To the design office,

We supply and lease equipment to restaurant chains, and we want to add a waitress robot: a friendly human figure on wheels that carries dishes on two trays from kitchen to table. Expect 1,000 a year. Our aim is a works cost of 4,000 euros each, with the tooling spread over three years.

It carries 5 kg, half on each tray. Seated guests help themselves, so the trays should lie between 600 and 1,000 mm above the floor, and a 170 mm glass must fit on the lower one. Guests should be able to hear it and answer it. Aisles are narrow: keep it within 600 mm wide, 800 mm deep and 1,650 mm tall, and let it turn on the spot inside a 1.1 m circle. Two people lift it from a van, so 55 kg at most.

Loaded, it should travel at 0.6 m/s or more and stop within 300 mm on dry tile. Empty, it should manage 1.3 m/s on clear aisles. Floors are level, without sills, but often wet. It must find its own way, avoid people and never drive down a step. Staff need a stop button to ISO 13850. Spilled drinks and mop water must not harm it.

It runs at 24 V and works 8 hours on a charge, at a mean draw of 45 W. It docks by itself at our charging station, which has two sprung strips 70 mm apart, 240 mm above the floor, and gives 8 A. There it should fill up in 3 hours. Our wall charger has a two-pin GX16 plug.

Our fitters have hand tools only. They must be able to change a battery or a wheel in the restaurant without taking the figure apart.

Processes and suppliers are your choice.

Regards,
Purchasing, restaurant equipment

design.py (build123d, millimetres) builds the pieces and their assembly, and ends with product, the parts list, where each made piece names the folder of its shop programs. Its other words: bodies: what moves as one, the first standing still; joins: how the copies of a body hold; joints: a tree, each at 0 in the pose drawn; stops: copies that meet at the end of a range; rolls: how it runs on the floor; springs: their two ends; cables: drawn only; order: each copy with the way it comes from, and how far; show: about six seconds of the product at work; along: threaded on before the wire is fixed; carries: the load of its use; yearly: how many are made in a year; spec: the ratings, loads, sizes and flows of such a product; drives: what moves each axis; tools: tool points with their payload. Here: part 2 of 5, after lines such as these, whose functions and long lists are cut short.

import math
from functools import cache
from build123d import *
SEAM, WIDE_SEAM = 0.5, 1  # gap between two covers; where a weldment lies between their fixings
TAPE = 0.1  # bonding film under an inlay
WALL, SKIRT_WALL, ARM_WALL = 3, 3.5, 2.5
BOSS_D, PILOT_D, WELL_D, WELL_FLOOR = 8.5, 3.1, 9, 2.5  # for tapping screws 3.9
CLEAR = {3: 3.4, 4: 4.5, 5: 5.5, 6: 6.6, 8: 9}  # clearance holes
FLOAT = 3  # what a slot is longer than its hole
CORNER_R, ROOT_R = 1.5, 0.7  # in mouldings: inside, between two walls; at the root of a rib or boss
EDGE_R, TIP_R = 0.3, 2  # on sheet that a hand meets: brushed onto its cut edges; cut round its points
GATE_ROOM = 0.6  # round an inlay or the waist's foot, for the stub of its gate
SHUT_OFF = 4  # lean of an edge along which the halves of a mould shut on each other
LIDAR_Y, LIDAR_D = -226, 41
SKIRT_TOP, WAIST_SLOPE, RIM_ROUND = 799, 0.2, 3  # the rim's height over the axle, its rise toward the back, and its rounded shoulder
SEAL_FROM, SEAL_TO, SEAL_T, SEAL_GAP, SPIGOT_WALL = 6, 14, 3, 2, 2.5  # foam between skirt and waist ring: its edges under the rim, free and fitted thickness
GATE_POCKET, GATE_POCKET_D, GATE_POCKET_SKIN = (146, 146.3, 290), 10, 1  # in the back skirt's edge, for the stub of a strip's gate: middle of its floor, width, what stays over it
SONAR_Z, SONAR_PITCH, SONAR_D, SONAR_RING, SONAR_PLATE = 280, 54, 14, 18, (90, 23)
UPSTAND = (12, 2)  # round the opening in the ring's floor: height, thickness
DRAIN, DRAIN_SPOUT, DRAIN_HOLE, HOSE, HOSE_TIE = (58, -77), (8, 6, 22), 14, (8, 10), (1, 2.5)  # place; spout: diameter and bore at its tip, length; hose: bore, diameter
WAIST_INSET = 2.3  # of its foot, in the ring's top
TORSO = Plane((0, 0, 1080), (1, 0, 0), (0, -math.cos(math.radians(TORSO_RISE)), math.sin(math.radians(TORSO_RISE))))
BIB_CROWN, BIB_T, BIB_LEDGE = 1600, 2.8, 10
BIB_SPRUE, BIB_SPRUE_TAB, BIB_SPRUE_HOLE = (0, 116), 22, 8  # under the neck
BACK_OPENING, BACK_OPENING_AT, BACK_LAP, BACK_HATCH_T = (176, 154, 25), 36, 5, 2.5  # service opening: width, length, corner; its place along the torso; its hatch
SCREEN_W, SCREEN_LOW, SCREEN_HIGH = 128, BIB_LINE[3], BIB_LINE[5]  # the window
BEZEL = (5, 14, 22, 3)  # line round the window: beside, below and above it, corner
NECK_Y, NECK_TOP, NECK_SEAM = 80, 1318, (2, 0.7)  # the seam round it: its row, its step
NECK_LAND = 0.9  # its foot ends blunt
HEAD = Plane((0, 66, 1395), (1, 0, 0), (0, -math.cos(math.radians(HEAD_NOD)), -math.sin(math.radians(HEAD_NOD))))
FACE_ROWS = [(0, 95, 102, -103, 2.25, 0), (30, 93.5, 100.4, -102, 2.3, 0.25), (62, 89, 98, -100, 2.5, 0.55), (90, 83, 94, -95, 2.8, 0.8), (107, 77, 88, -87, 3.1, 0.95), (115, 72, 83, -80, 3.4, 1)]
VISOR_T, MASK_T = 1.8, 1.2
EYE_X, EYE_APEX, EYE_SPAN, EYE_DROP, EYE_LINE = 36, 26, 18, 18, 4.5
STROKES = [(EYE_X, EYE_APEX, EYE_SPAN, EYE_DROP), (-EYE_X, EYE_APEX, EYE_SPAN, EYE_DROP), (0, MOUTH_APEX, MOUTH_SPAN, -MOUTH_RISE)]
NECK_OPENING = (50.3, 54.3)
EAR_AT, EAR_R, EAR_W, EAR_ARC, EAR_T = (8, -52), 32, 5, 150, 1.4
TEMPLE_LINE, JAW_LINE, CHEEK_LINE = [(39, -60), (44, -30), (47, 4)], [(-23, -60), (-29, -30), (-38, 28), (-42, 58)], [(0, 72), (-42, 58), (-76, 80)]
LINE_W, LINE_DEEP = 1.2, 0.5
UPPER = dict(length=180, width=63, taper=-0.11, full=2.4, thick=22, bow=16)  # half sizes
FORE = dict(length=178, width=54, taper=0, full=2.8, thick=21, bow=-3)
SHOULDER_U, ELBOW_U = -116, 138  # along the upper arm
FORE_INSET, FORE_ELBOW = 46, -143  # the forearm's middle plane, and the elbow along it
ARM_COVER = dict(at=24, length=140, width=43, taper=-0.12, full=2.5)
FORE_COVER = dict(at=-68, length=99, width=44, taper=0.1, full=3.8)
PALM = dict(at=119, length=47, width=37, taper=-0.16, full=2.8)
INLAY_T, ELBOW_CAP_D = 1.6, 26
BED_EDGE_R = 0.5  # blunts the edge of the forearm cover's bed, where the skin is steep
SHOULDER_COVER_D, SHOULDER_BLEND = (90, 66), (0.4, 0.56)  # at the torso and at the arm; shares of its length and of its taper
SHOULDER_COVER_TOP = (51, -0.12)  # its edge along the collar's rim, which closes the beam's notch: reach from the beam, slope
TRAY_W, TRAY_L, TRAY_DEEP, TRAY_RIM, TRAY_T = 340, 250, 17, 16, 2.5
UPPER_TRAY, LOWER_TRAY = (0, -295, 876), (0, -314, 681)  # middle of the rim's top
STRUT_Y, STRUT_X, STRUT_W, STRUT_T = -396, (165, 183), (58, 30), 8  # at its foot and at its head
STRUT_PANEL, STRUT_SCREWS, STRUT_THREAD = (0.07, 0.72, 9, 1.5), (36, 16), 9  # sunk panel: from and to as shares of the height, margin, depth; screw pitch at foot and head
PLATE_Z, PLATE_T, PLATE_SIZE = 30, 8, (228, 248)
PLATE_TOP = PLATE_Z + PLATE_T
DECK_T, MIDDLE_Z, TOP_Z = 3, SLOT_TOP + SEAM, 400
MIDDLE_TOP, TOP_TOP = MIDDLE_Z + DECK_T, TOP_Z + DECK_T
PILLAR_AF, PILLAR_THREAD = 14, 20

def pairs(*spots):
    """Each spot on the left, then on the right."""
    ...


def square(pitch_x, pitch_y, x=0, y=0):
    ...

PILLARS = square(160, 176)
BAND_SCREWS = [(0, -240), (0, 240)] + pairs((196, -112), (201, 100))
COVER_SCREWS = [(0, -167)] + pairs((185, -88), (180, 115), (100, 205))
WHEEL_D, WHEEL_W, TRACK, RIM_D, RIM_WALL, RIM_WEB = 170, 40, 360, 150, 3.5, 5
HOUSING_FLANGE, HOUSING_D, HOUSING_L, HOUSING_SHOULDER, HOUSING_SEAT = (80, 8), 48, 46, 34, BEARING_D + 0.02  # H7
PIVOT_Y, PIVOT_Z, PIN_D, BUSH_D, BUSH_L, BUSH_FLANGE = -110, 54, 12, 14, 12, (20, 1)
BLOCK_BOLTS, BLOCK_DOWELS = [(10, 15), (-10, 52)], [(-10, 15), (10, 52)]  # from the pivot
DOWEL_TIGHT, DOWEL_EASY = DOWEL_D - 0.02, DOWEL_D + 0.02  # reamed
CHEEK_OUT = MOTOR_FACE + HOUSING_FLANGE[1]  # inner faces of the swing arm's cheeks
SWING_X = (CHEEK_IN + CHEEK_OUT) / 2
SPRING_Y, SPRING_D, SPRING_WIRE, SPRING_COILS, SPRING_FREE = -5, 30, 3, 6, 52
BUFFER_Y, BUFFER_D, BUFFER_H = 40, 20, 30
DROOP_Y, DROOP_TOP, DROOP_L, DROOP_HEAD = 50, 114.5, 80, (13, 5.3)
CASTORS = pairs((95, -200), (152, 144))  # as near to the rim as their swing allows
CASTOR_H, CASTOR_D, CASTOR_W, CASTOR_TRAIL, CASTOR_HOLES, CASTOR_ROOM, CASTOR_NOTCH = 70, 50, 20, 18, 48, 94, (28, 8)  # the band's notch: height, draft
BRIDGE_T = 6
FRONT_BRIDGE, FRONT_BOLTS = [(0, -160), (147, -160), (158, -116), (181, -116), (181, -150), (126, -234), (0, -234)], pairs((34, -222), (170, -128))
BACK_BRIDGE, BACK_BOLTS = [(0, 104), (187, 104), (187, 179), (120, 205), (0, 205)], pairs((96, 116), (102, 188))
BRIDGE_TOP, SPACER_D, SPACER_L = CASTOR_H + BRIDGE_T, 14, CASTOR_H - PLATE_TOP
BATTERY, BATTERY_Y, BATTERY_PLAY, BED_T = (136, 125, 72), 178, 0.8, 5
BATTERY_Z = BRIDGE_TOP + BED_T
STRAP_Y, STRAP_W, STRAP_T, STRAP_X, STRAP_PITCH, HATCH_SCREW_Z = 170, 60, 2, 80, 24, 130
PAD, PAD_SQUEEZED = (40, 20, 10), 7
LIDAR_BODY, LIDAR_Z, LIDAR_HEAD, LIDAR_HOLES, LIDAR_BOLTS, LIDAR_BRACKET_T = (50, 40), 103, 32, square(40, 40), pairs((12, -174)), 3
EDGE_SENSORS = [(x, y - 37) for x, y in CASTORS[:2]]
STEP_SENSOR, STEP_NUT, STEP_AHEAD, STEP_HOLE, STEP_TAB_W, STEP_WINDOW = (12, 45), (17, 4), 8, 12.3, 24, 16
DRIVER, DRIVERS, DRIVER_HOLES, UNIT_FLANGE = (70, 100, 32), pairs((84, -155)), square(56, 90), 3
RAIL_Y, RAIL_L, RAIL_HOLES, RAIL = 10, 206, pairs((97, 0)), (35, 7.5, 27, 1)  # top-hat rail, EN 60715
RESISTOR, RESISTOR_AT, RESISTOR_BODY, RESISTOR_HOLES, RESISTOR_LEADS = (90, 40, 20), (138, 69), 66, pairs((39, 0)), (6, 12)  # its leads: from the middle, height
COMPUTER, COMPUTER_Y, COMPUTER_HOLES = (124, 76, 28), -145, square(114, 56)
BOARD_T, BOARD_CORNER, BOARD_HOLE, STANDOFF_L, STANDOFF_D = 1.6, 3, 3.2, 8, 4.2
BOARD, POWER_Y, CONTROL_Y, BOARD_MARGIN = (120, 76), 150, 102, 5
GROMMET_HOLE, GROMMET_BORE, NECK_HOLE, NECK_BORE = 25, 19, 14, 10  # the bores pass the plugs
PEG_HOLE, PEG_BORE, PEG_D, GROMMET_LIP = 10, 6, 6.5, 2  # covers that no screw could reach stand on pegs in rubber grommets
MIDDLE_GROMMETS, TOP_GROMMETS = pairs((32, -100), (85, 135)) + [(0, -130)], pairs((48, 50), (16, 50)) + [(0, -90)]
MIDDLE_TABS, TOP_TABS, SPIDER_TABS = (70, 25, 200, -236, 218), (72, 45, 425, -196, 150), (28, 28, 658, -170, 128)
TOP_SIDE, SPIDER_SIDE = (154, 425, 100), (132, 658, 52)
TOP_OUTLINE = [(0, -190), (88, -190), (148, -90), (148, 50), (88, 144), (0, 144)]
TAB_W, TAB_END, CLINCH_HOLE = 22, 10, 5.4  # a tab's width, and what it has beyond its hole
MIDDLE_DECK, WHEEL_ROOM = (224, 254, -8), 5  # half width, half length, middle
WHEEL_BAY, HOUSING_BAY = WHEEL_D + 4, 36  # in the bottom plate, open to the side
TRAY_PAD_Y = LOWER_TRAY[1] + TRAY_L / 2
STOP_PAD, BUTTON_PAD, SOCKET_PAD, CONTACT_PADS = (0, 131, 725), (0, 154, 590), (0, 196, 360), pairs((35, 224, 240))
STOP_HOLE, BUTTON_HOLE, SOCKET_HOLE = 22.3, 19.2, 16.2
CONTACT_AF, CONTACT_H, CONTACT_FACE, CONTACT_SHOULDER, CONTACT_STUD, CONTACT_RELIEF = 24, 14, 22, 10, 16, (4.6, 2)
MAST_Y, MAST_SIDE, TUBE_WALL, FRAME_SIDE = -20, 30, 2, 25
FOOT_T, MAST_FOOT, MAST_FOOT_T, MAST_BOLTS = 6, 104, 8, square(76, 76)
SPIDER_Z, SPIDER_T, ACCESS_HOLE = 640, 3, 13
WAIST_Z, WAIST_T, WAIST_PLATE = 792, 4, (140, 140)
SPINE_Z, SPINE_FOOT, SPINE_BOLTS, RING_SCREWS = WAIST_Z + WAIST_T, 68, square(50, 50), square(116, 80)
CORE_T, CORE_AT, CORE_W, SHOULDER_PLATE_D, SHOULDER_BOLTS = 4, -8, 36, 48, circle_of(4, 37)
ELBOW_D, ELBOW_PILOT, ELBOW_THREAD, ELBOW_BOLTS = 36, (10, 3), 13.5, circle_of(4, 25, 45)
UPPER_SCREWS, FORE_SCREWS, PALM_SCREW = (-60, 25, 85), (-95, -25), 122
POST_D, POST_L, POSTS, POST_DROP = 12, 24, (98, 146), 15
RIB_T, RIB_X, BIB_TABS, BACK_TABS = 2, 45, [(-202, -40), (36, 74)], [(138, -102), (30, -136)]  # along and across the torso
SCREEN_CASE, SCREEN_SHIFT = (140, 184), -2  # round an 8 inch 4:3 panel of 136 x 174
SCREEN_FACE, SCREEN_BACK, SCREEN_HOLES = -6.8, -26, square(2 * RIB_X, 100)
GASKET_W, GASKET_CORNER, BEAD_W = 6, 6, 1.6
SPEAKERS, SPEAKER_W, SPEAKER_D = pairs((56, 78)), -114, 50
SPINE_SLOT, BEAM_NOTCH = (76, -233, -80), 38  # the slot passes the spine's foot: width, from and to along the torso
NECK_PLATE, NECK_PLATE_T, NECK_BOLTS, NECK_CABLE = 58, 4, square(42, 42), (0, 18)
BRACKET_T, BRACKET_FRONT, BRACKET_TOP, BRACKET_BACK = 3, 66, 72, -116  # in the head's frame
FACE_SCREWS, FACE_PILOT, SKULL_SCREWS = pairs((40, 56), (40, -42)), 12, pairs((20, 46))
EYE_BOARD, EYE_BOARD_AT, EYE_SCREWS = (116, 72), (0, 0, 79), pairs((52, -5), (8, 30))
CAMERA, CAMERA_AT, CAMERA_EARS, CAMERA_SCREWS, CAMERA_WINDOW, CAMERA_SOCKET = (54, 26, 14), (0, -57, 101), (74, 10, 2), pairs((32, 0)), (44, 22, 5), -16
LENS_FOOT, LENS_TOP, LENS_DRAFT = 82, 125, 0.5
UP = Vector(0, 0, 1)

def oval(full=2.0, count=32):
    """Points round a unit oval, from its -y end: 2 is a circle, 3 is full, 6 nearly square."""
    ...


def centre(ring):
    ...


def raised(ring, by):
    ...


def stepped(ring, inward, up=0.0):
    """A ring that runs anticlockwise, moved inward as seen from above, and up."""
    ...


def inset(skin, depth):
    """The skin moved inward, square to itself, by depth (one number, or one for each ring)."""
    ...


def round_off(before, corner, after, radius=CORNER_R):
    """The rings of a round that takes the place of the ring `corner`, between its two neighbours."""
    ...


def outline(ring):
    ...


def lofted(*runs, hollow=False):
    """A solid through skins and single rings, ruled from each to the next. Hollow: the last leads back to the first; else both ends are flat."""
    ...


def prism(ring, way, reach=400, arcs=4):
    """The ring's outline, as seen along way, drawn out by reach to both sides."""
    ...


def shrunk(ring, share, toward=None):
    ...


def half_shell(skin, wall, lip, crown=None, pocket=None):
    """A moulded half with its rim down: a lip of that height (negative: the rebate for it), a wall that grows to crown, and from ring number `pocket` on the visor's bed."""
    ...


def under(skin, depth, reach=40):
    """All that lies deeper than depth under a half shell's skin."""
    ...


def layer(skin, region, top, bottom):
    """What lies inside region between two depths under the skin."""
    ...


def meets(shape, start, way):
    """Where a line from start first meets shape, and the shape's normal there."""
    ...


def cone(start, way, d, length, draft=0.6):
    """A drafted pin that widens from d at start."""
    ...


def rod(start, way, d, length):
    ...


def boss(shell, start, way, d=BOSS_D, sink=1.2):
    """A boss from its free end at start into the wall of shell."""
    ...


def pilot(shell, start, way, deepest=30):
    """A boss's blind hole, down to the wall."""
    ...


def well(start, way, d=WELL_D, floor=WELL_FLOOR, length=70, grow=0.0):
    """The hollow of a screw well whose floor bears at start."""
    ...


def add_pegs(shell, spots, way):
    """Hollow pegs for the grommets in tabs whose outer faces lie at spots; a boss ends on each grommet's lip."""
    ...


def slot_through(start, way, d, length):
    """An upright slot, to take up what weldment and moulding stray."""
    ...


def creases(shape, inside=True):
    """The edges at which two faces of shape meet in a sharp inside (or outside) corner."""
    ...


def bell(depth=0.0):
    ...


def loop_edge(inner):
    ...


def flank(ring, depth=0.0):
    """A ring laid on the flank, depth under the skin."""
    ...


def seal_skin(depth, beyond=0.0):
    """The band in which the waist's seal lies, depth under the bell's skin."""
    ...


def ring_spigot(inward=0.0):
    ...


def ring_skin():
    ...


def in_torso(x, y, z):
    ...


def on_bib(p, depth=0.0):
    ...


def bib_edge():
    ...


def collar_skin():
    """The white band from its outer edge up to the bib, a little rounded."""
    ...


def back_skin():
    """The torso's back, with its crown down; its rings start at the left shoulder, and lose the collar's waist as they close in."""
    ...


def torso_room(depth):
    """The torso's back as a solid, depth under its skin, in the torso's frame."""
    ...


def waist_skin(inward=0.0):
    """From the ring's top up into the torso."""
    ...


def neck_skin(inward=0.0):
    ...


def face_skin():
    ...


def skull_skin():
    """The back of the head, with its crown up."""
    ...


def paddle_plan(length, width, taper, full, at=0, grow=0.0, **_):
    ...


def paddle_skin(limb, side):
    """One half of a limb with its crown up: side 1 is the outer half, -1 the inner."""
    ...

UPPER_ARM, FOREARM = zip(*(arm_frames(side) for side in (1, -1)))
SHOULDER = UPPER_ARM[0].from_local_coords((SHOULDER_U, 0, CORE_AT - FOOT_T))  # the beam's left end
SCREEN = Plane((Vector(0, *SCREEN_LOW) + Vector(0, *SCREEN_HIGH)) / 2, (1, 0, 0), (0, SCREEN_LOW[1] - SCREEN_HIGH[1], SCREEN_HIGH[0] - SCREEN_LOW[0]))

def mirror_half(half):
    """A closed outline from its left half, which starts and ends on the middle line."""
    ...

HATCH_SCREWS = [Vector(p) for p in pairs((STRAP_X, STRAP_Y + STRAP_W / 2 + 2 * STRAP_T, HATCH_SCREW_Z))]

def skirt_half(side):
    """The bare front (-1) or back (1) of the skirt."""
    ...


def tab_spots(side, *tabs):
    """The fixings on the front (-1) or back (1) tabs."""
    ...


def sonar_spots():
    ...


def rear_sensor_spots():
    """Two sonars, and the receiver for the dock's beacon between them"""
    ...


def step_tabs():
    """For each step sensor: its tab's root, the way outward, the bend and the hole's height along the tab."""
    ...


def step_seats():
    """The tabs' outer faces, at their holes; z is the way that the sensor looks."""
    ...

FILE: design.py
def make_skirt_front():
    """Stands on two pegs; two screws, in reach from the back, and the lower tray's screws hold it."""
    ahead, back = Vector(0, -1, 0), Vector(0, 1, 0)
    screws, tray_screws = tab_spots(-1, TOP_TABS), tab_spots(-1, SPIDER_TABS)
    with BuildPart() as skirt:
        add(skirt_half(-1))
        add([boss(bell(SKIRT_WALL), p, ahead) for p in screws])
        add_pegs(bell(SKIRT_WALL), tab_spots(-1, MIDDLE_TABS), ahead)
        add([boss(bell(SKIRT_WALL), p, ahead, 12) for p in tray_screws] + [boss(bell(), (p.X, TRAY_PAD_Y, p.Z), back, 12) for p in tray_screws])  # pads for the lower tray
        add([boss(bell(SKIRT_WALL), p + back * 14, ahead, SONAR_D + 5) for p in sonar_spots()])  # sonar sockets
        fillet(creases(skirt.part).filter_by(lambda e: e.length > math.pi * BOSS_D), ROOT_R)
        with BuildSketch(Plane.XZ.offset(230)) as plate:
            with Locations((0, SONAR_Z)):
                SlotOverall(*SONAR_PLATE)
                holes(SONAR_RING, pairs((SONAR_PITCH / 2, 0)))
        add(extrude(plate.sketch, 50, mode=Mode.PRIVATE) - bell(1.5), mode=Mode.SUBTRACT)
        add([pilot(bell(SKIRT_WALL), p, ahead) for p in screws] + [rod(p, ahead, CLEAR[4] + FLOAT, 40) for p in tray_screws] + [rod(p + back * 20, ahead, SONAR_D + 0.2, 40) for p in sonar_spots()], mode=Mode.SUBTRACT)
    return skirt.part


def skirt_wells():
    """Sunk seats in the back of the skirt: inner face, diameter, floor, hole. The last two are the charge contacts'"""
    back = Vector(0, WALL, 0)
    return ([(p, WELL_D + FLOAT, WELL_FLOOR, CLEAR[4]) for p in tab_spots(1, MIDDLE_TABS, TOP_TABS, SPIDER_TABS)]
            + [(Vector(pad) - back, d, WALL, hole) for pad, d, hole in ((STOP_PAD, 50, STOP_HOLE), (BUTTON_PAD, 30, BUTTON_HOLE), (SOCKET_PAD, 28, SOCKET_HOLE))]
            + [(Vector(pad) - back, CONTACT_AF + 4, WALL, CONTACT_SHOULDER + 0.3) for pad in CONTACT_PADS])


def make_skirt_back():
    back, wells = Vector(0, 1, 0), skirt_wells()
    windows = [meets(bell(SKIRT_WALL), seat.origin, seat.z_dir)[0] + seat.z_dir * SKIRT_WALL / 2 for seat in step_seats()[-2:]]
    with BuildPart() as skirt:
        add(skirt_half(1))
        add((Compound([cone(p, back, d + 5, 45) for p, d, _, _ in wells]) & bell(1.5)).solids())
        add([boss(bell(SKIRT_WALL), p - back * 14, back, SONAR_D + 5) for p in rear_sensor_spots()])
        add([well(p, back, d, floor) for p, d, floor, _ in wells[:-2]], mode=Mode.SUBTRACT)
        fillet(creases(skirt.part), ROOT_R)
        add((Compound([cone(p, -back, GATE_POCKET_D, 5, SHUT_OFF) for p in pairs(GATE_POCKET)]) & bell(GATE_POCKET_SKIN)).solids(), mode=Mode.SUBTRACT)
        with BuildSketch(*[Plane(pad, (1, 0, 0), back) for pad in CONTACT_PADS]):  # these hold the contacts against turning
            RegularPolygon(CONTACT_AF / 2 + 0.2, 6, major_radius=False)
        extrude(amount=30, taper=-0.6, mode=Mode.SUBTRACT)
        add([rod(p - back * 10, back, hole, 20) for p, _, _, hole in wells] + [slot_through(p - back, back, CLEAR[4], 5) for p in tab_spots(1, TOP_TABS, SPIDER_TABS)], mode=Mode.SUBTRACT)
        add([rod(p - back * 20, back, SONAR_D + 0.2, 40) for p in rear_sensor_spots()] + [rod(p - back * 15, back, STEP_WINDOW, 30) for p in windows], mode=Mode.SUBTRACT)
    return skirt.part


PANEL_SHARES, LEDGE = (1, 0.8, 0.6, 0.4, 0.2, 0.03), SKIRT_WALL + 0.3
PANEL_PEGS = [Vector(MAST_Y + k * pitch / 2, z, x) for x, z, pitch in (TOP_SIDE, SPIDER_SIDE) for k in (-1, 1)]


def panel_skin(depth, inward=0.0):
    return [flank(shrunk(stepped(loop_edge(True), inward), k), depth) for k in PANEL_SHARES]


def panel_ledge(inward, depth):
    return [flank([p + (q - p) * t for p, q in zip(stepped(loop_edge(True), inward), stepped(loop_edge(False), -7))], depth) for t in (0, 0.5, 1)]


def make_side_panel_left():
    """Pushed on from outside; its sunk ledge carries the strip, and reaches behind the skirt, which locks it in."""
    shell = lofted(panel_skin(0, 0.3)[::-1], panel_ledge(0.15, LEDGE), panel_ledge(2.9, LEDGE + 2.2)[::-1], panel_skin(WALL, 3.1))
    with BuildPart() as panel:
        add(shell)
        add_pegs(shell, PANEL_PEGS, UP)
    return panel.part


def strip_skin(depth, inward=0.0):
    return [flank([p + (q - p) * t for p, q in zip(stepped(loop_edge(False), inward), stepped(loop_edge(True), -inward))], depth) for t in (0, 0.5, 1)]


def make_accent_strip_left():
    with BuildPart() as strip:
        add(lofted(strip_skin(0, 0.15), strip_skin(LEDGE - TAPE)[::-1], hollow=True))
    return strip.part


def other_hand(make, about=Plane.YZ):
    with BuildPart() as piece:
        add(mirror(make(), about, mode=Mode.PRIVATE))
    return piece.part


def make_side_panel_right():
    return other_hand(make_side_panel_left)


def make_accent_strip_right():
    return other_hand(make_accent_strip_left)


# ---------------------------------------------------------------- waist, torso and neck
def on_slope(ring, inward, up=0.0):
    """A ring of the waist moved inward and up, still in a sloping plane."""
    return [Vector(q.X, q.Y, q.Z + WAIST_SLOPE * (q.Y - p.Y)) for p, q in zip(ring, stepped(ring, inward, up))]


def ring_runs():
    """The waist ring's outside, from its foot over the ledge into the bowl, and its inside, back again."""
    skin, seat = ring_skin(), WAIST_INSET - GATE_ROOM
    floor = lambda inward, z: [Vector(p.X, p.Y, z) for p in stepped(skin[-1], inward)]
    brink, (near, far) = on_slope(skin[-1], 9, -2), (on_slope(skin[-1], inward, -4.6) for inward in (6, 0.9))  # the ledge's edge, and the corners under it
    wall = [on_slope(ring, inward) for ring, inward in zip(skin[2::-1], (3.4, 3.1, 3))]
    cove = round_off(near, far, wall[0])
    outside = [skin, on_slope(skin[-1], seat - 0.1), on_slope(skin[-1], seat, -2), brink, round_off(brink, floor(11, SPINE_Z + WALL), floor(20, SPINE_Z + WALL))[::-1]]
    inside = [round_off(floor(20, SPINE_Z), floor(8.3, SPINE_Z), near, CORNER_R + WALL), round_off(floor(8.3, SPINE_Z), near, far), cove, cove[-1:] + wall]
    return outside, inside


def ring_floor_opening(z, grow=0.0):
    with BuildSketch(Plane.XY.offset(z)) as opening:
        with Locations((0, MAST_Y + 14)):
            RectangleRounded(SPINE_FOOT + 12 + 2 * grow, SPINE_FOOT + 40 + 2 * grow, 8 + grow)
    return opening.sketch


SPOUT_TIP = Vector(*DRAIN, SPINE_Z - DRAIN_SPOUT[2])


def make_waist_seal():
    """Keeps spilled drinks out of the skirt, which squeezes it by a third"""
    with BuildPart() as seal:
        add(lofted(seal_skin(SKIRT_WALL + SEAL_GAP), seal_skin(SKIRT_WALL + SEAL_GAP - SEAL_T)[::-1], hollow=True))
    return seal.part


def make_waist_ring():
    """Its foot runs on into the skirt as a spigot for the seal. Its bowl catches what the seams above let in; an upstand keeps that from the leads, and a spout drains it."""
    (outside, inside), (high, thick), (spout, bore, length) = ring_runs(), UPSTAND, DRAIN_SPOUT
    with BuildPart() as ring:
        add(lofted(*outside[:0:-1], outside[0][::-1], ring_spigot(), ring_spigot(SPIGOT_WALL)[::-1], *[run[::-1] for run in inside[::-1]]))
        add([cone((x, MAST_Y + y, SPINE_Z + 13), -UP, BOSS_D, 11) for x, y in RING_SCREWS])
        extrude(ring_floor_opening(SPINE_Z + WALL - 1, thick), high + 1, taper=1)
        fillet(creases(ring.part).group_by(Axis.Z)[0], ROOT_R)
        add(cone(SPOUT_TIP, UP, spout, length + 1))
        extrude(ring_floor_opening(SPINE_Z - 1), 2 * high, taper=-1, mode=Mode.SUBTRACT)
        add([rod((x, MAST_Y + y, WAIST_Z), UP, PILOT_D, 20) for x, y in RING_SCREWS] + [cone(SPOUT_TIP, UP, bore, length + high)], mode=Mode.SUBTRACT)
    return ring.part


def waist_spigot(inward=0.0):
    """The waist's foot, on the ring's ledge."""
    return on_slope(waist_skin(inward)[0], -0.03, TAPE - 2)


def make_waist():
    with BuildPart() as waist:
        add(lofted(waist_spigot(), waist_skin(), waist_skin(WALL)[::-1], waist_spigot(WALL), hollow=True))
        add(TORSO.location * torso_room(-WIDE_SEAM), mode=Mode.SUBTRACT)
    return waist.part


def collar_runs():
    """The collar's outside, from its rim to the edge of the bib's ledge, and its inside, back again."""
    skin, bed = collar_skin(), BIB_T + TAPE
    ledge = lambda inward, depth: [on_bib(p, depth) for p in stepped(bib_edge(), inward)]
    outside = [stepped(skin[0], -0.1, -5), skin, ledge(-0.4, -0.6), ledge(-0.3, bed), ledge(BIB_LEDGE, bed)]
    inside = [ledge(BIB_LEDGE, bed + 2.6), [ledge(-1.5, bed + 2.6)] + inset(skin, WALL)[3:0:-1] + [stepped(skin[0], WALL, -0.5)], stepped(skin[0], WALL - 0.2, -5)]
    return outside, inside


def screen_frame(z, outer, inner=None):
    """The screen's outline less outer, or the band from there to inner, at that height of the screen's frame; it lies in the torso's."""
    with BuildSketch(Plane(TORSO.location.inverse() * SCREEN.location * Pos(0, SCREEN_SHIFT, z))) as frame:
        screen_outline(outer)
        if inner:
            screen_outline(inner, Mode.SUBTRACT)
    return frame.sketch


def screen_outline(inward=0.0, mode=Mode.ADD):
    RectangleRounded(SCREEN_CASE[0] - 2 * inward, SCREEN_CASE[1] - 2 * inward, max(GASKET_CORNER - inward, 2), mode=mode)


def make_collar():
    def from_flank(run):
        return run[len(run) // 5:] + run[:len(run) // 5] if isinstance(run[0], Vector) else [from_flank(ring) for ring in run]

    outside, inside = collar_runs()
    with BuildPart() as collar:
        add(lofted(*from_flank(outside + inside), hollow=True))
        extrude(screen_frame(SCREEN_FACE, -SEAM), 10, UP, both=True, mode=Mode.SUBTRACT)  # the ledge makes room for the screen's gasket
    return collar.part


def bib_sheet(top, bottom):
    """The bib's crowned surface, untrimmed, between two depths."""
    def section(x):
        stations = range(-270, 301, 15)
        a, b = ([on_bib(Vector(x, s), depth) for s in stations] for depth in (top, bottom))
        return Wire([Edge.make_spline(a, parameters=list(stations)), Edge.make_line(a[-1], b[-1]), Edge.make_spline(b[::-1], parameters=list(stations)), Edge.make_line(b[0], a[0])])
    return Solid.make_loft([section(x) for x in (-150, 0, 150)])


def bib_moulding():
    """It is fed through a tab in the neck's opening."""
    sheet = bib_sheet(0, BIB_T)
    screws = [Vector(x, s, w) for x, s, w in pairs(*[(RIB_X, *tab) for tab in BIB_TABS])]
    low, high = (in_torso(0, *p).Y for p in (SCREEN_LOW, SCREEN_HIGH))
    beside, below, over, corner = BEZEL
    bead = extrude(screen_frame(SCREEN_FACE + SEAL_GAP, (GASKET_W - BEAD_W) / 2, (GASKET_W + BEAD_W) / 2), 8, UP)
    with BuildPart() as line:
        with BuildSketch(Plane.XY.offset(-100)):
            with Locations((0, (low - below + high + over) / 2)):
                for grow, mode in ((LINE_W, Mode.ADD), (-LINE_W, Mode.SUBTRACT)):
                    RectangleRounded(SCREEN_W + 2 * beside + grow, high + over - low + below + grow, corner + grow / 2, mode=mode)
        extrude(amount=300)
    with BuildPart() as bib:
        add(sheet & prism(bib_edge(), UP, arcs=12))
        add(line.part & bib_sheet(-1, LINE_DEEP), mode=Mode.SUBTRACT)
        add(bead & bib_sheet(BIB_T / 2, 20))  # its flat crest bears on the screen's gasket
        add([boss(sheet, p, UP) for p in screws])
        with BuildSketch(Plane.XY.offset(-100)):
            with Locations((0, (low + high) / 2)):
                Rectangle(SCREEN_W, high - low)
        extrude(amount=300, mode=Mode.SUBTRACT)
        add(prism([TORSO.to_local_coords(p) for p in neck_skin(9)[0]], UP) - rod(BIB_SPRUE, UP, BIB_SPRUE_TAB, 200), mode=Mode.SUBTRACT)
        add([pilot(sheet, p, UP) for p in screws], mode=Mode.SUBTRACT)
    return bib.part


def make_bib():
    moulding = bib_moulding()
    with BuildPart() as bib:
        add(moulding)
        with Locations(BIB_SPRUE):  # the sprue is drilled out
            Hole(BIB_SPRUE_HOLE / 2)
    return bib.part


def make_screen_gasket():
    """Closed-cell foam on the screen's border; the bib's bead squeezes it by a third"""
    with BuildPart() as gasket:
        with BuildSketch():
            screen_outline()
            screen_outline(GASKET_W, Mode.SUBTRACT)
        extrude(amount=SEAL_T)
    return gasket.part


BACK_SCREWS = [Vector(p) for p in pairs(*[(RIB_X, *tab) for tab in BACK_TABS])]


def beam_notch(grow=0.0):
    """The way in for the shoulder beam, from the back's rim."""
    beam, half, high = TORSO.to_local_coords(SHOULDER), BEAM_NOTCH / 2 + grow, 240
    mouth = half + high * math.tan(math.radians(SHUT_OFF))
    with BuildPart() as notch:
        with BuildSketch(Plane.YZ):
            with Locations((beam.Y, beam.Z - half)):
                Polygon((-half, 0), (half, 0), (mouth, high), (-mouth, high), align=None)
            fillet(vertices().sort_by(Axis.Y)[:2], half - 4)
        extrude(amount=300, both=True)
    return notch.part


def back_opening(grow=0.0):
    width, length, corner = BACK_OPENING
    with BuildPart() as way:
        with BuildSketch(Plane.XY.offset(-200)):
            with Locations((0, BACK_OPENING_AT)):
                RectangleRounded(width + 2 * grow, length + 2 * grow, corner + grow)
        extrude(amount=160)
    return way.part


def make_torso_back():
    """Sits in the waist and stays on; the leads and the speakers are reached through its opening."""
    skin, down = back_skin(), -UP
    shell = lofted(skin[::-1], [stepped(skin[0], WALL)] + inset(skin, WALL)[1:])
    with BuildPart() as back:
        add(shell)
        add([boss(shell, p, down, WELL_D + 4.5) for p in BACK_SCREWS[:2]])
        add([well(p, down) for p in BACK_SCREWS[:2]], mode=Mode.SUBTRACT)
        add([rod(p + UP, down, CLEAR[4], 10) for p in BACK_SCREWS[:2]] + [beam_notch(), back_opening()], mode=Mode.SUBTRACT)
        with BuildSketch(Plane.XY.offset(-200)):
            with Locations((0, SPINE_SLOT[1])):  # wholly inside the waist
                RectangleRounded(SPINE_SLOT[0], SPINE_SLOT[2] - SPINE_SLOT[1], 8, align=(Align.CENTER, Align.MIN))
        extrude(amount=160, mode=Mode.SUBTRACT)
    return back.part


def make_back_hatch():
    """Laps over the opening's edge, and carries the speakers"""
    down = -UP
    shell = (back_opening(BACK_LAP) & torso_room(-TAPE - BACK_HATCH_T)) - torso_room(-TAPE)
    with BuildPart() as hatch:
        add(shell)
        add([boss(shell, p, down, WELL_D + 4.5) for p in BACK_SCREWS[2:]])
        seats = [cone((x, s, SPEAKER_W), down, SPEAKER_D + 1, 70) - Solid.make_cone(SPEAKER_D / 2 - 2, SPEAKER_D / 2 - 2.7, 71, Plane((x, s, SPEAKER_W + 0.5), z_dir=down)) for x, s in SPEAKERS]
        add((Compound(seats) & torso_room(-BACK_HATCH_T / 2)).solids())
        add([well(p, down) for p in BACK_SCREWS[2:]], mode=Mode.SUBTRACT)
        fillet(creases(hatch.part), ROOT_R)
        add([rod(p + UP, down, CLEAR[4], 10) for p in BACK_SCREWS[2:]], mode=Mode.SUBTRACT)
        with BuildSketch(Plane.XY.offset(-200)):
            with Locations(*SPEAKERS):  # sound slots
                with GridLocations(0, 8, 1, 4):
                    SlotOverall(30, 3)
        extrude(amount=160, mode=Mode.SUBTRACT)
    return hatch.part


NECK_PLATE_Y = NECK_Y + 2


def make_neck():
    skin, room, (row, step) = neck_skin(), neck_skin(WALL), NECK_SEAM
    edge, corner = round_off(stepped(skin[-1], 9), skin[-1], skin[-2], CORNER_R + WALL), round_off(room[-2], room[-1], stepped(room[-1], 9))
    with BuildPart() as neck:
        add(lofted(edge, edge[-1:] + skin[-2:row:-1] + [stepped(skin[row], step)], skin[row:0:-1] + [stepped(skin[0], 0.1, NECK_LAND)], skin[0], room[:-1] + corner[:1], corner))
        with Locations((0, NECK_PLATE_Y, NECK_TOP)):
            with Locations(*NECK_BOLTS):
                Hole(CLEAR[4] / 2, 5)
            with Locations(NECK_CABLE):
                Hole(NECK_HOLE / 2, 5)
    return neck.part


# ---------------------------------------------------------------- head
VISOR_RING = len(FACE_ROWS) - 1
SKULL = Plane(HEAD.origin, -HEAD.x_dir, -HEAD.z_dir)


def neck_way(grow=0.0):
    """The neck's way through both head shells."""
    with BuildPart() as way:
        with BuildSketch(Plane.XZ.offset(70)):
            Ellipse(NECK_OPENING[0] + grow, NECK_OPENING[1] + grow)
        extrude(amount=100)
    return way.part


def chevron(stroke, draft=0.0):
    """An eye or the mouth, from its lamps forward through the face."""
    x, apex, span, drop = stroke
    half = EYE_LINE / 2 * math.hypot(1, drop / span)
    with BuildPart() as eye:
        with BuildSketch(Plane.XY.offset(LENS_TOP)):
            with Locations((x, apex)):
                Polygon((-span, -drop - half), (0, -half), (span, -drop - half), (span, half - drop), (0, half), (-span, half - drop), align=None)
            fillet(vertices(), 0.7)
        extrude(amount=LENS_FOOT - LENS_TOP, taper=draft)
    return eye.part


def head_lines(lines, side, back=1):
    """The lines as prisms through one side of the head; back is -1 in the skull's frame."""
    with BuildPart() as prisms:
        with BuildSketch(Plane.YZ):
            for line in lines:
                if line is CHEEK_LINE:
                    SlotArc(Edge.make_three_point_arc(*line), LINE_W)
                else:
                    Polygon(*[(y + k * back * LINE_W / 2, back * z) for k in (1, -1) for y, z in line[::k]], align=None)
        extrude(amount=120 * side)
    return prisms.part


def eye_screws():
    """Where the eye board and the camera lie on their bosses."""
    return [Vector(EYE_BOARD_AT) + Vector(x, y, BOARD_T) for x, y in EYE_SCREWS] + [Vector(CAMERA_AT) + Vector(x, y, CAMERA_EARS[2]) for x, y in CAMERA_SCREWS]


def camera_window(grow=0.0):
    """Behind the visor, which passes infrared"""
    width, high, corner = CAMERA_WINDOW
    with BuildPart() as window:
        with BuildSketch(Plane(CAMERA_AT)):
            RectangleRounded(width + 2 * grow, high + 2 * grow, corner + grow)
        extrude(amount=40)
    return window.part


def boss_hollows(grow=0.0):
    """The long bosses are cored from under the visor."""
    return [well((x, y, BRACKET_FRONT + FACE_PILOT), UP, BOSS_D - 4, 2, grow=grow) for x, y in FACE_SCREWS]


def make_face_shell():
    shell, screws = half_shell(face_skin(), WALL, 2.5, pocket=VISOR_RING), [Vector(x, y, BRACKET_FRONT) for x, y in FACE_SCREWS]
    with BuildPart() as face:
        add(shell)
        add([boss(shell, p, UP) for p in screws] + [boss(shell, p, UP, 6.5) for p in eye_screws()])
        fillet(creases(face.part).filter_by(lambda e: e.center().Z > BRACKET_FRONT), ROOT_R)
        add([rod(p, UP, PILOT_D, FACE_PILOT) for p in screws] + [rod(p, UP, 2.3, 10) for p in eye_screws()] + boss_hollows(), mode=Mode.SUBTRACT)
        add([neck_way(), camera_window(1.5)] + [chevron(stroke) for stroke in STROKES], mode=Mode.SUBTRACT)
        add([layer(face_skin()[:VISOR_RING + 1], head_lines([JAW_LINE, CHEEK_LINE], side), None, LINE_DEEP) for side in (1, -1)], mode=Mode.SUBTRACT)
    return face.part


def visor_skin(depth, margin):
    """The face inside the visor's edge, depth under its skin and less a margin."""
    rings = inset(face_skin(), depth)[VISOR_RING:]
    return [[p + (q - p).normalized() * margin for p, q in zip(*rings[:2])]] + rings[1:]


def mask_skin(up=0.0):
    return [raised(ring, up) for ring in visor_skin(VISOR_T + MASK_T, 0.8)]


def make_visor():
    """One unbroken smoked pane; the lamps shine through it."""
    with BuildPart() as visor:
        add(lofted(visor_skin(0, 0.35)[::-1], visor_skin(VISOR_T, 0.65)))
    return visor.part


def make_visor_mask():
    """Black behind the visor, so that only the lit strokes show"""
    with BuildPart() as mask:
        add(lofted(mask_skin(MASK_T)[::-1], mask_skin()))
        add([camera_window()] + [chevron(stroke) for stroke in STROKES], mode=Mode.SUBTRACT)
    return mask.part

def behind_visor(up, inward=0.0):
    """The room behind the visor, up to that height over the mask's back."""
    rim, *rings = mask_skin(up)
    rim = stepped(rim, inward)
    return lofted([*rings[::-1], rim], [Vector(p.X, p.Y, BRACKET_FRONT) for p in rim])


def light_guide(stroke):
    """Colourless, with a frosted tip; it leads the light of a row of lamps up to the visor."""
    with BuildPart() as lens:
        add(chevron(stroke, draft=LENS_DRAFT) & behind_visor(MASK_T - TAPE))
    return lens.part


def make_mouth_lens():
    return light_guide(STROKES[2])


def make_eye_lens_left():
    return light_guide(STROKES[0])


def make_eye_lens_right():
    return other_hand(make_eye_lens_left)


def ear_arc(width, side=1):
    """An ear as a prism through the skull's side."""
    with BuildPart() as ear:
        with BuildSketch(Plane.YZ):
            SlotArc(Edge.make_circle(EAR_R, Plane((EAR_AT[0], -EAR_AT[1], 0)), 90 - EAR_ARC / 2, 90 + EAR_ARC / 2), width)
        extrude(amount=120 * side)
    return ear.part


def skull_screws():
    return [Vector(x, y, -BRACKET_BACK) for x, y in SKULL_SCREWS]


def make_skull_shell():
    skin = skull_skin()
    shell = half_shell(skin, WALL, -2.5)
    with BuildPart() as skull:
        add(shell)
        add([boss(shell, p, UP, WELL_D + 4.5) for p in skull_screws()])
        add([well(p, UP) for p in skull_screws()], mode=Mode.SUBTRACT)
        add([rod(p - UP, UP, CLEAR[4], 10) for p in skull_screws()] + [neck_way()], mode=Mode.SUBTRACT)
        add([layer(skin, ear_arc(EAR_W + 0.3, side), None, EAR_T + TAPE - 0.3) for side in (1, -1)], mode=Mode.SUBTRACT)
        add([groove for side in (1, -1) for groove in layer(skin, head_lines([TEMPLE_LINE, JAW_LINE], side, back=-1), None, LINE_DEEP).solids()], mode=Mode.SUBTRACT)
    return skull.part


def make_ear_right():
    with BuildPart() as ear:
        add(layer(skull_skin(), ear_arc(EAR_W), -0.3, EAR_T - 0.3))
    return ear.part


def make_ear_left():
    return other_hand(make_ear_right)


# ---------------------------------------------------------------- arms and trays; inner halves are built crown up and turned over
TURNED_OVER = Rot(180, 0, 0)
CROWN = ARM_WALL + 1.2  # the wall under an inlay, before its bed is sunk


def cover_region(cover, grow=0.0):
    return Solid.extrude(Face(outline([p - UP * 30 for p in paddle_plan(**cover, grow=grow)])), UP * 80)


def bed(skin, cover):
    return layer(skin, cover_region(cover, GATE_ROOM), None, INLAY_T + TAPE)


def add_wells(shell, spots, root=0.0):
    add([boss(shell, p, UP, WELL_D + 4, 1) for p in spots])
    if root:
        fillet(edges(Select.NEW), root)
    add([well(p, UP, length=40) for p in spots], mode=Mode.SUBTRACT)
    add([rod(p - UP, UP, CLEAR[4], 10) for p in spots], mode=Mode.SUBTRACT)


def add_bosses(shell, spots):
    add([boss(shell, p, UP) for p in spots])
    add([rod(p, UP, PILOT_D, max((meets(shell, p, UP)[0] - p).length + 0.2, 10.5)) for p in spots], mode=Mode.SUBTRACT)


@cache
def elbow_seat():
    """The plane on which the elbow cap lies, in the upper arm's frame."""
    point, normal = meets(under(paddle_skin(UPPER, 1), INLAY_T - 0.2), (ELBOW_U, 0, 50), -UP)
    return Plane(point, z_dir=(normal.X, 0, normal.Z))


UPPER_WELLS = [Vector(u, 0, CORE_AT + CORE_T) for u in UPPER_SCREWS]
FORE_WELLS, PALM_WELL = [Vector(u, 0, CORE_T / 2) for u in FORE_SCREWS], Vector(PALM_SCREW, 0, CORE_T / 2)


def make_upper_arm_outer():
    skin = paddle_skin(UPPER, 1)
    shell = half_shell(skin, ARM_WALL, -1.5, CROWN)
    with BuildPart() as half:
        add(shell)
        add(bed(skin, ARM_COVER), mode=Mode.SUBTRACT)
        add_wells(shell, UPPER_WELLS, ROOT_R)
        add(rod(elbow_seat().origin, -elbow_seat().z_dir, ELBOW_CAP_D - 6, 1.6))
    return half.part


def make_upper_arm_inner():
    shell = half_shell(paddle_skin(UPPER, -1), ARM_WALL, 1.5)
    with BuildPart() as half:
        add(shell)
        add_bosses(shell, [Vector(u, 0, -CORE_AT) for u in UPPER_SCREWS])
        add([rod((SHOULDER_U, 0, 0), UP, SHOULDER_PLATE_D + 2, 50), rod((ELBOW_U, 0, 0), UP, ELBOW_D + 1, 50)], mode=Mode.SUBTRACT)
    return half.part


def make_arm_cover():
    with BuildPart() as cover:
        add(layer(paddle_skin(UPPER, 1), cover_region(ARM_COVER), 0, INLAY_T))
        add(rod((ELBOW_U, 0, -20), UP, ELBOW_CAP_D + 1, 60), mode=Mode.SUBTRACT)
    return cover.part


def make_forearm_outer():
    skin = paddle_skin(FORE, 1)
    shell = half_shell(skin, ARM_WALL, -1.5, CROWN)
    with BuildPart() as half:
        add(shell)
        add(bed(skin, FORE_COVER), mode=Mode.SUBTRACT)
        fillet(creases(half.part, inside=False).filter_by(lambda e: e.bounding_box().min.Z > 2 * ARM_WALL), BED_EDGE_R)
        add_wells(shell, FORE_WELLS)
        add_bosses(shell, [PALM_WELL])
        add(rod((FORE_ELBOW, 0, 0), UP, ELBOW_D + 1, 50), mode=Mode.SUBTRACT)
    return half.part


def make_forearm_inner():
    skin = paddle_skin(FORE, -1)
    shell = half_shell(skin, ARM_WALL, 1.5, CROWN)
    with BuildPart() as half:
        add(shell)
        add(bed(skin, PALM), mode=Mode.SUBTRACT)
        add_wells(shell, [PALM_WELL])
        add_bosses(shell, FORE_WELLS)
        add([rod((u, v, 0), UP, POST_D + 1, 50) for u in POSTS for v in (POST_DROP, -POST_DROP)], mode=Mode.SUBTRACT)  # one mould serves both arms
    return half.part


def make_forearm_cover():
    with BuildPart() as cover:
        add(layer(paddle_skin(FORE, 1), cover_region(FORE_COVER), 0, INLAY_T))
        add(rod((FORE_ELBOW, 0, 0), UP, ELBOW_D + 1, 50), mode=Mode.SUBTRACT)
    return cover.part


def make_palm_left():
    with BuildPart() as palm:
        add(layer(paddle_skin(FORE, -1), cover_region(PALM), 0, INLAY_T))
        add([rod((u, -POST_DROP, 0), UP, POST_D + 0.6, 50) for u in POSTS], mode=Mode.SUBTRACT)
    return palm.part


def make_palm_right():
    return other_hand(make_palm_left, Plane.XZ)


SHOULDER_FRAME = Plane((0, SHOULDER.Y, SHOULDER.Z), TORSO.y_dir, (1, 0, 0))


@cache
def shoulder_rings(inward):
    """The shoulder cover's edges on the torso and on the arm."""
    torso = SHOULDER_FRAME.location.inverse() * TORSO.location * Shell.make_loft([outline(r) for r in back_skin()])
    arm = SHOULDER_FRAME.location.inverse() * UPPER_ARM[0].location * TURNED_OVER * Shell.make_loft([outline(r) for r in paddle_skin(UPPER, -1)])
    big, small = (d / 2 - inward for d in SHOULDER_COVER_D)
    top, slope = SHOULDER_COVER_TOP
    foot = [(big * c, big * s) if s <= 0 else (big * a, b * (top - inward + slope * big * a)) for (c, s), (a, b) in zip(oval(2.5), oval(4.5))]
    return ([meets(torso, (x, y, 250), -UP)[0] + UP * SEAM for x, y in foot], [meets(arm, (small * c, small * s - 4, 100), UP)[0] - UP * TAPE for c, s in oval()])


def shoulder_skin(inward, foot_up, head_up):
    """Flares from the arm into the torso."""
    foot, head = (raised(ring, up) for ring, up in zip(shoulder_rings(inward), (foot_up, head_up)))
    along, across = SHOULDER_BLEND
    return [foot, [p + (q - p) * across + UP * (q - p).Z * (along - across) for p, q in zip(foot, head)], head]


def make_shoulder_cover_left():
    land = 2
    with BuildPart() as cover:
        add(lofted(shoulder_rings(0)[0], shoulder_skin(0, land, 0), shoulder_rings(WALL)[1], shoulder_skin(WALL, 0, -land)[::-1], hollow=True))
    return cover.part


def make_shoulder_cover_right():
    return other_hand(make_shoulder_cover_left)


def dish(depth, floor):
    """The tray's hollow (depth 0) or its outside, from the rim down."""
    with BuildPart() as body:
        with BuildSketch(Plane.XY.offset(-depth)):
            RectangleRounded(TRAY_W - 2 * TRAY_RIM - 3 + 1.2 * depth, TRAY_L - 2 * TRAY_RIM - 3 + 1.2 * depth, 22 + depth)
        extrude(amount=depth - floor, taper=35)
    return body.part


def make_upper_tray():
    with BuildPart() as tray:
        with BuildSketch():
            RectangleRounded(TRAY_W, TRAY_L, 8)
        extrude(amount=-TRAY_T)
        add(dish(TRAY_T, TRAY_DEEP))
        add(dish(0, TRAY_DEEP - TRAY_T), mode=Mode.SUBTRACT)
        fillet(creases(tray.part), CORNER_R)
        fillet(faces().sort_by(Axis.Z)[0].edges() + faces().sort_by(Axis.Z)[-1].inner_wires().edges(), CORNER_R + TRAY_T)
    return tray.part


def strut_screws(end, tray):
    """Where a strut's screws stand at its foot (0) or head (1), from the tray's middle."""
    return pairs(*[(STRUT_X[end], STRUT_Y - tray[1] + k * STRUT_SCREWS[end] / 2) for k in (-1, 1)])


def make_lower_tray():
    """The same moulding, drilled for the struts that clamp it."""
    with BuildPart() as tray:
        add(make_upper_tray())
        with Locations(*strut_screws(0, LOWER_TRAY)):
            Hole(CLEAR[3] / 2, 5)
    return tray.part


def make_tray_mat():
    with BuildPart() as mat:
        with BuildSketch():
            RectangleRounded(TRAY_W - 60, TRAY_L - 60, 10)
        extrude(amount=1)
    return mat.part


PITCH = {3: 0.5, 4: 0.7, 5: 0.8, 6: 1, 8: 1.25}
LEAD_IN = 0.5


def holes(d, spots, plane=None):
    """Holes in the sketch, or through the sheet that lies on plane."""
    if plane is None:
        with Locations(*[Vector(*spot) for spot in spots]):
            Circle(d / 2, mode=Mode.SUBTRACT)
    else:
        add([rod(plane.from_local_coords((*spot, -0.5)), plane.z_dir, d, 7) for spot in spots], mode=Mode.SUBTRACT)


def seen_on(plane, points):
    return [tuple(plane.to_local_coords(Vector(*p)))[:2] for p in points]


def shifted(spots, x=0, y=0):
    return [(a + x, b + y) for a, b in spots]


def tapped(start, way, d, depth):
    """A blind thread, with the drilled run-out under it."""
    add([rod(start, way, d, depth), rod(start, way, round(d - PITCH[d] + 0.01, 1), depth + 3 * PITCH[d])], mode=Mode.SUBTRACT)


def bend(sheet, a, b, t, angle=90):
    """A bend of inner radius t along the edge a-b, which has the metal on its left. Gives the flange's plane, where the flange runs toward -y."""
    a, b, up = sheet.from_local_coords(a), sheet.from_local_coords(b), sheet.z_dir
    hinge = Axis((a + b) / 2 + up * (2 * t if angle > 0 else -t), a - b if angle > 0 else b - a)
    add(Solid.revolve(Face(Wire.make_polygon([a, b, b + up * t, a + up * t])), abs(angle), hinge))
    return Plane(hinge.position + ((a + b) / 2 - hinge.position).rotate(hinge, abs(angle)), b - a, up.rotate(hinge, abs(angle)))


def flange(sheet, a, b, t, length, angle=90, corner=3):
    plane = bend(sheet, a, b, t, angle)
    with BuildSketch(plane) as flat:
        Rectangle(math.dist(a, b), length, align=(Align.CENTER, Align.MAX))
        if corner:
            fillet(flat.vertices().group_by(Axis.Y)[0], corner)
    extrude(flat.sketch, t)
    return plane


def tips(flat):
    """The vertices at which the outline of a face has a corner."""
    sides = flat.outer_wire().order_edges()
    return [flat.vertices().sort_by_distance(a @ 1)[0] for a, b in zip(sides, sides[1:] + sides[:1]) if (a % 1).get_angle(b % 0) > 10]


def brushed(cut, t):
    """The piece cut from sheet t thick, with the edges of its outline and openings rounded on both faces."""
    with BuildPart() as piece:
        add(cut)
        fillet(creases(piece.part, inside=False).filter_by(lambda e: not e.is_closed and abs(e.length - t) > 0.01), EDGE_R)
    return piece.part


def hat(sheet, a, b, t, height, foot):
    """A leg bent down from the edge a-b and its foot bent outward; height is under the sheet. Gives the foot's plane."""
    half, leg = math.dist(a, b) / 2, height - 3 * t
    return flange(flange(sheet, a, b, t, leg, -90, 0), (-half, -leg), (half, -leg), t, foot)


def screw_tab(sheet, t, way, screws, hole, slotted=False):
    """A tab bent up from a level sheet, facing way, for screws or pegs given on its outer face."""
    way, screws = Vector(way), [Vector(p) for p in screws]
    middle, half = centre(screws) - way * 2 * t, UP.cross(way) * ((screws[0] - screws[-1]).length + TAB_W) / 2
    plane = flange(sheet, *seen_on(sheet, [middle - half, middle + half]), t, middle.Z - sheet.origin.Z - 2 * t + TAB_END)
    if slotted:
        add([slot_through(p + way, -way, hole, t + 2) for p in screws], mode=Mode.SUBTRACT)
    else:
        holes(hole, seen_on(plane, screws), plane)


def arc_oval(half_x, half_y):
    """An oval of four arcs, longer in y."""
    small = half_x - 0.62 * (half_y - half_x)
    large = ((half_y - small) ** 2 + half_x ** 2 - small ** 2) / (2 * (half_x - small))
    x, y = small * (large - half_x) / (large - small), large * (half_y - small) / (large - small)
    return Face(Wire([Edge.make_three_point_arc(*[(k * a, k * b) for a, b in arc]) for k in (1, -1) for arc in (((x, -y), (half_x, 0), (x, y)), ((x, y), (0, half_y), (-x, y)))]))


def turn(*corners):
    """Revolves corners (diameter, z) about z; a third number chamfers the corner."""
    points = [Vector(d / 2, z) for d, z, *_ in corners]
    cut = [[p + (points[(k + step) % len(points)] - p).normalized() * corner[2] for step in (-1, 1)] if corner[2:] else [p] for k, (p, corner) in enumerate(zip(points, corners))]
    with BuildSketch(Plane.XZ) as section:
        Polygon(*[p for ends in cut for p in ends], align=None)
    revolve(section.sketch, Axis.Z)


# ---------------------------------------------------------------- chassis
PLATE, MIDDLE, TOP, SPIDER = (Plane.XY.offset(z) for z in (PLATE_Z, MIDDLE_Z, TOP_Z, SPIDER_Z))
BRIDGE = Plane.XY.offset(CASTOR_H)
BRIDGE_SCREWS = FRONT_BOLTS + BACK_BOLTS
CASTOR_SCREWS = [spot for castor in CASTORS for spot in square(CASTOR_HOLES, CASTOR_HOLES, *castor)]
STRAP_SCREWS, STRAP_FOOT = square(2 * STRAP_X, STRAP_PITCH, 0, STRAP_Y), STRAP_X + 9
BLOCKS = pairs((SWING_X, PIVOT_Y))
BLOCK_SCREWS, BLOCK_PINS = ([spot for place in BLOCKS for spot in shifted(spots, *place)] for spots in (BLOCK_BOLTS, BLOCK_DOWELS))
SPRINGS, BUFFERS, DROOP_BOLTS = (pairs((SWING_X, y)) for y in (SPRING_Y, BUFFER_Y, DROOP_Y))
DRIVER_SCREWS = [spot for driver in DRIVERS for spot in shifted(DRIVER_HOLES, *driver)]
RAIL_SCREWS, RESISTOR_SCREWS, COMPUTER_SCREWS = shifted(RAIL_HOLES, 0, RAIL_Y), shifted(RESISTOR_HOLES, *RESISTOR_AT), shifted(COMPUTER_HOLES, 0, COMPUTER_Y)
BOARD_SCREWS = square(BOARD[0] - 2 * BOARD_MARGIN, BOARD[1] - 2 * BOARD_MARGIN)


def bottom_plate_cut():
    """Carries running gear, lidar, battery and band; four pillar screws hold it to the rest."""
    with BuildPart() as plate:
        with BuildSketch(PLATE):
            add(arc_oval(*PLATE_SIZE))
            with Locations(*pairs((TRACK / 2 + WHEEL_W / 2, 0))):
                RectangleRounded(2 * (WHEEL_W + WHEEL_ROOM), WHEEL_BAY, 2 * WHEEL_ROOM, mode=Mode.SUBTRACT)
            with Locations(*pairs((CHEEK_OUT + 4, 0))):  # the bearing housing sinks in here
                RectangleRounded(HOUSING_BAY, HOUSING_FLANGE[0] + 2 * WHEEL_ROOM, WHEEL_ROOM, mode=Mode.SUBTRACT)
            holes(CASTOR_ROOM, CASTORS)
            with Locations(*[Pos(x, y) * Rot(0, 0, math.degrees(math.atan2(y, x))) for x, y in CASTORS]):
                Rectangle(CASTOR_ROOM, 0.7 * CASTOR_ROOM, align=(Align.MIN, Align.CENTER), mode=Mode.SUBTRACT)
            fillet(tips(face()), TIP_R)
            holes(CLEAR[8], PILLARS)
            holes(CLEAR[6], BLOCK_SCREWS)
            holes(4, BAND_SCREWS)
            holes(6, BRIDGE_SCREWS)
            holes(8, DROOP_BOLTS)
            holes(DOWEL_EASY, BLOCK_PINS)
            holes(HOSE[1] + 1, [DRAIN])
        extrude(amount=PLATE_T)
    return plate.part


def make_bottom_plate():
    rounded = brushed(bottom_plate_cut(), PLATE_T)
    with BuildPart() as plate:
        add(rounded)
        chamfer(faces().sort_by(Axis.Z)[0].inner_wires().edges(), EDGE_R)  # the holes' mouths in the open underside
    return plate.part


def castor_bridge(half, bolts, castor_screws, more_screws, sensors=()):
    with BuildPart() as bridge:
        with BuildSketch(BRIDGE):
            Polygon(*mirror_half(half), align=None)
            fillet(vertices().filter_by(lambda v: v.X), 6)
            for spot in sensors:
                with Locations(spot):
                    Circle(STEP_TAB_W / 2)
                    Circle(STEP_SENSOR[0] / 2, mode=Mode.SUBTRACT)
            holes(CLEAR[6], bolts)
            holes(6, castor_screws)
            holes(5, more_screws)
        extrude(amount=BRIDGE_T)
    return bridge.part


def make_castor_bridge():
    """Carries the front castors, the lidar and the two sensors that look straight down."""
    return castor_bridge(FRONT_BRIDGE, FRONT_BOLTS, CASTOR_SCREWS[:8], LIDAR_BOLTS, EDGE_SENSORS)


def make_battery_bridge():
    """Carries the back castors and the battery."""
    return castor_bridge(BACK_BRIDGE, BACK_BOLTS, CASTOR_SCREWS[8:], STRAP_SCREWS)


def make_castor_spacer():
    with BuildPart() as spacer:
        turn((CLEAR[6], 0), (SPACER_D, 0, LEAD_IN), (SPACER_D, SPACER_L, LEAD_IN), (CLEAR[6], SPACER_L))
    return spacer.part


def make_battery_bed():
    """The battery slides on it, and out over the band's edge."""
    with BuildPart() as slide:
        with BuildSketch(Plane.XY.offset(BRIDGE_TOP)):
            with Locations((0, BATTERY_Y)):
                RectangleRounded(2 * STRAP_FOOT, BATTERY[1], 6)
            holes(CLEAR[5], STRAP_SCREWS)
        extrude(amount=BED_T)
    return slide.part


STRAP = Plane((0, STRAP_Y, BATTERY_Z + BATTERY[2] + BATTERY_PLAY))
BATTERY_STOP = Plane((0, BATTERY_Y - BATTERY[1] / 2 - PAD_SQUEEZED, HATCH_SCREW_Z), (1, 0, 0), (0, 1, 0))


def make_battery_strap():
    """A tunnel for the battery, with a stop at its front and two tabs for the hatch at its back."""
    t, half, edge, tongue = STRAP_T, BATTERY[0] / 2 - STRAP_T + BATTERY_PLAY, STRAP_W / 2, PAD[0] / 2 + 4
    leg, front, down = STRAP.origin.Z - BATTERY_Z - 3 * t, BATTERY_STOP.origin.Y + t - STRAP_Y, STRAP.origin.Z - t - HATCH_SCREW_Z
    with BuildPart() as strap:
        with BuildSketch(STRAP):
            Polygon(*mirror_half([(0, front), (tongue, front), (tongue, -edge), (half, -edge), (half, edge), (0, edge)]), align=None)
        extrude(amount=t)
        flange(STRAP, (-tongue, front), (tongue, front), t, down + PAD[1] / 2 + 2, -90)
        for side, screw in zip((1, -1), HATCH_SCREWS):
            wall = flange(STRAP, (side * half, -side * edge), (side * half, side * edge), t, leg, -90, 0)
            flange(wall, (-edge, -leg), (edge, -leg), t, STRAP_FOOT - half - 3 * t)
            tab = flange(wall, (side * edge, -down - side * TAB_W / 2), (side * edge, -down + side * TAB_W / 2), t, STRAP_X + TAB_END - half - 3 * t)
            holes(CLINCH_HOLE, seen_on(tab, [screw]), tab)
        holes(CLEAR[5], STRAP_SCREWS, Plane.XY.offset(BATTERY_Z))
    return strap.part


def make_battery_pad():
    """Foam on the strap's stop, squeezed by 30%."""
    with BuildPart() as pad:
        with BuildSketch():
            RectangleRounded(*PAD[:2], 3)
        extrude(amount=PAD[2])
    return pad.part


LIDAR_SHELF = Plane((0, LIDAR_Y, LIDAR_Z - LIDAR_BRACKET_T))


def make_lidar_bracket():
    half, back = LIDAR_BODY[0] / 2 + 2, LIDAR_BODY[0] / 2 + 5
    with BuildPart() as bracket:
        with BuildSketch(LIDAR_SHELF):
            Polygon((-half, -half), (half, -half), (half, back), (-half, back), align=None)
            fillet(vertices().group_by(Axis.Y)[0], 5)
            holes(CLEAR[3], LIDAR_HOLES)
        extrude(amount=LIDAR_BRACKET_T)
        hat(LIDAR_SHELF, (half, back), (-half, back), LIDAR_BRACKET_T, LIDAR_SHELF.origin.Z - BRIDGE_TOP, 22)
        holes(CLEAR[5], LIDAR_BOLTS, Plane.XY.offset(BRIDGE_TOP))
    return bracket.part


def pillar(length):
    with BuildPart() as post:
        with BuildSketch():
            RegularPolygon(PILLAR_AF / 2, 6, major_radius=False)
        extrude(amount=length)
        for z, way in ((0, UP), (length, -UP)):
            tapped((0, 0, z), way, 8, PILLAR_THREAD)
    return post.part


def make_lower_pillar():
    return pillar(MIDDLE_Z - PLATE_TOP)


def make_upper_pillar():
    return pillar(TOP_Z - MIDDLE_TOP)


def side_pegs(side, tab):
    x, z, pitch = tab
    return [Vector(side * x, MAST_Y + k * pitch / 2, z) for k in (-1, 1)]


def make_middle_deck():
    front, back = MIDDLE_TABS[3] + 2 * DECK_T, MIDDLE_TABS[4] - 2 * DECK_T
    with BuildPart() as deck:
        with BuildSketch(MIDDLE):
            with Locations((0, MIDDLE_DECK[2])):
                add(arc_oval(*MIDDLE_DECK[:2]))
            with Locations((0, (front + back) / 2)):
                Rectangle(3 * MIDDLE_DECK[0], back - front, mode=Mode.INTERSECT)
            with Locations(*pairs((TRACK / 2, 0))):  # the tyres rise into these
                RectangleRounded(WHEEL_W + 2 * WHEEL_ROOM, 70, WHEEL_ROOM, mode=Mode.SUBTRACT)
            for root, out, _, _ in step_tabs():  # a notch to look through, with the bend's reliefs
                with Locations(Pos(root.X, root.Y) * Rot(0, 0, math.degrees(math.atan2(out.Y, out.X)))):
                    Rectangle(100, STEP_TAB_W + 2 * DECK_T, align=(Align.MIN, Align.CENTER), mode=Mode.SUBTRACT)
                    with GridLocations(0, STEP_TAB_W + DECK_T, 1, 2):
                        SlotOverall(3 * DECK_T, DECK_T, mode=Mode.SUBTRACT)
            holes(CLEAR[8], PILLARS)
            holes(CLEAR[6], BUFFERS)
            holes(CLEAR[5], SPRINGS)
            holes(CLEAR[4], COVER_SCREWS)
            holes(CLINCH_HOLE, DRIVER_SCREWS + RAIL_SCREWS + RESISTOR_SCREWS)
            holes(STANDOFF_D, shifted(BOARD_SCREWS, 0, POWER_Y))
            holes(DRAIN_HOLE, [DRAIN])
            holes(GROMMET_HOLE, MIDDLE_GROMMETS)
        extrude(amount=DECK_T)
        for root, out, angle, high in step_tabs():
            half = UP.cross(out) * STEP_TAB_W / 2
            tab = flange(MIDDLE, *seen_on(MIDDLE, [root - half, root + half]), DECK_T, high + STEP_TAB_W / 2, angle)
            holes(STEP_HOLE, [(0, -high)], tab)
        for spot in tab_spots(-1, MIDDLE_TABS):
            screw_tab(MIDDLE, DECK_T, (0, -1, 0), [spot], PEG_HOLE)
        screw_tab(MIDDLE, DECK_T, (0, 1, 0), tab_spots(1, MIDDLE_TABS), CLINCH_HOLE)
    return deck.part


def make_top_deck():
    with BuildPart() as deck:
        with BuildSketch(TOP):
            Polygon(*mirror_half(TOP_OUTLINE), align=None)
            holes(CLEAR[8], PILLARS + shifted(MAST_BOLTS, 0, MAST_Y))
            holes(CLINCH_HOLE, COMPUTER_SCREWS)
            holes(STANDOFF_D, shifted(BOARD_SCREWS, 0, CONTROL_Y))
            holes(DRAIN_HOLE, [DRAIN])
            holes(GROMMET_HOLE, TOP_GROMMETS)
        extrude(amount=DECK_T)
        for side, hole in ((-1, CLEAR[4]), (1, CLINCH_HOLE)):
            for spot in tab_spots(side, TOP_TABS):
                screw_tab(TOP, DECK_T, (0, side, 0), [spot], hole, slotted=side < 0)
            screw_tab(TOP, DECK_T, (side, 0, 0), side_pegs(side, TOP_SIDE), PEG_HOLE)
    return deck.part
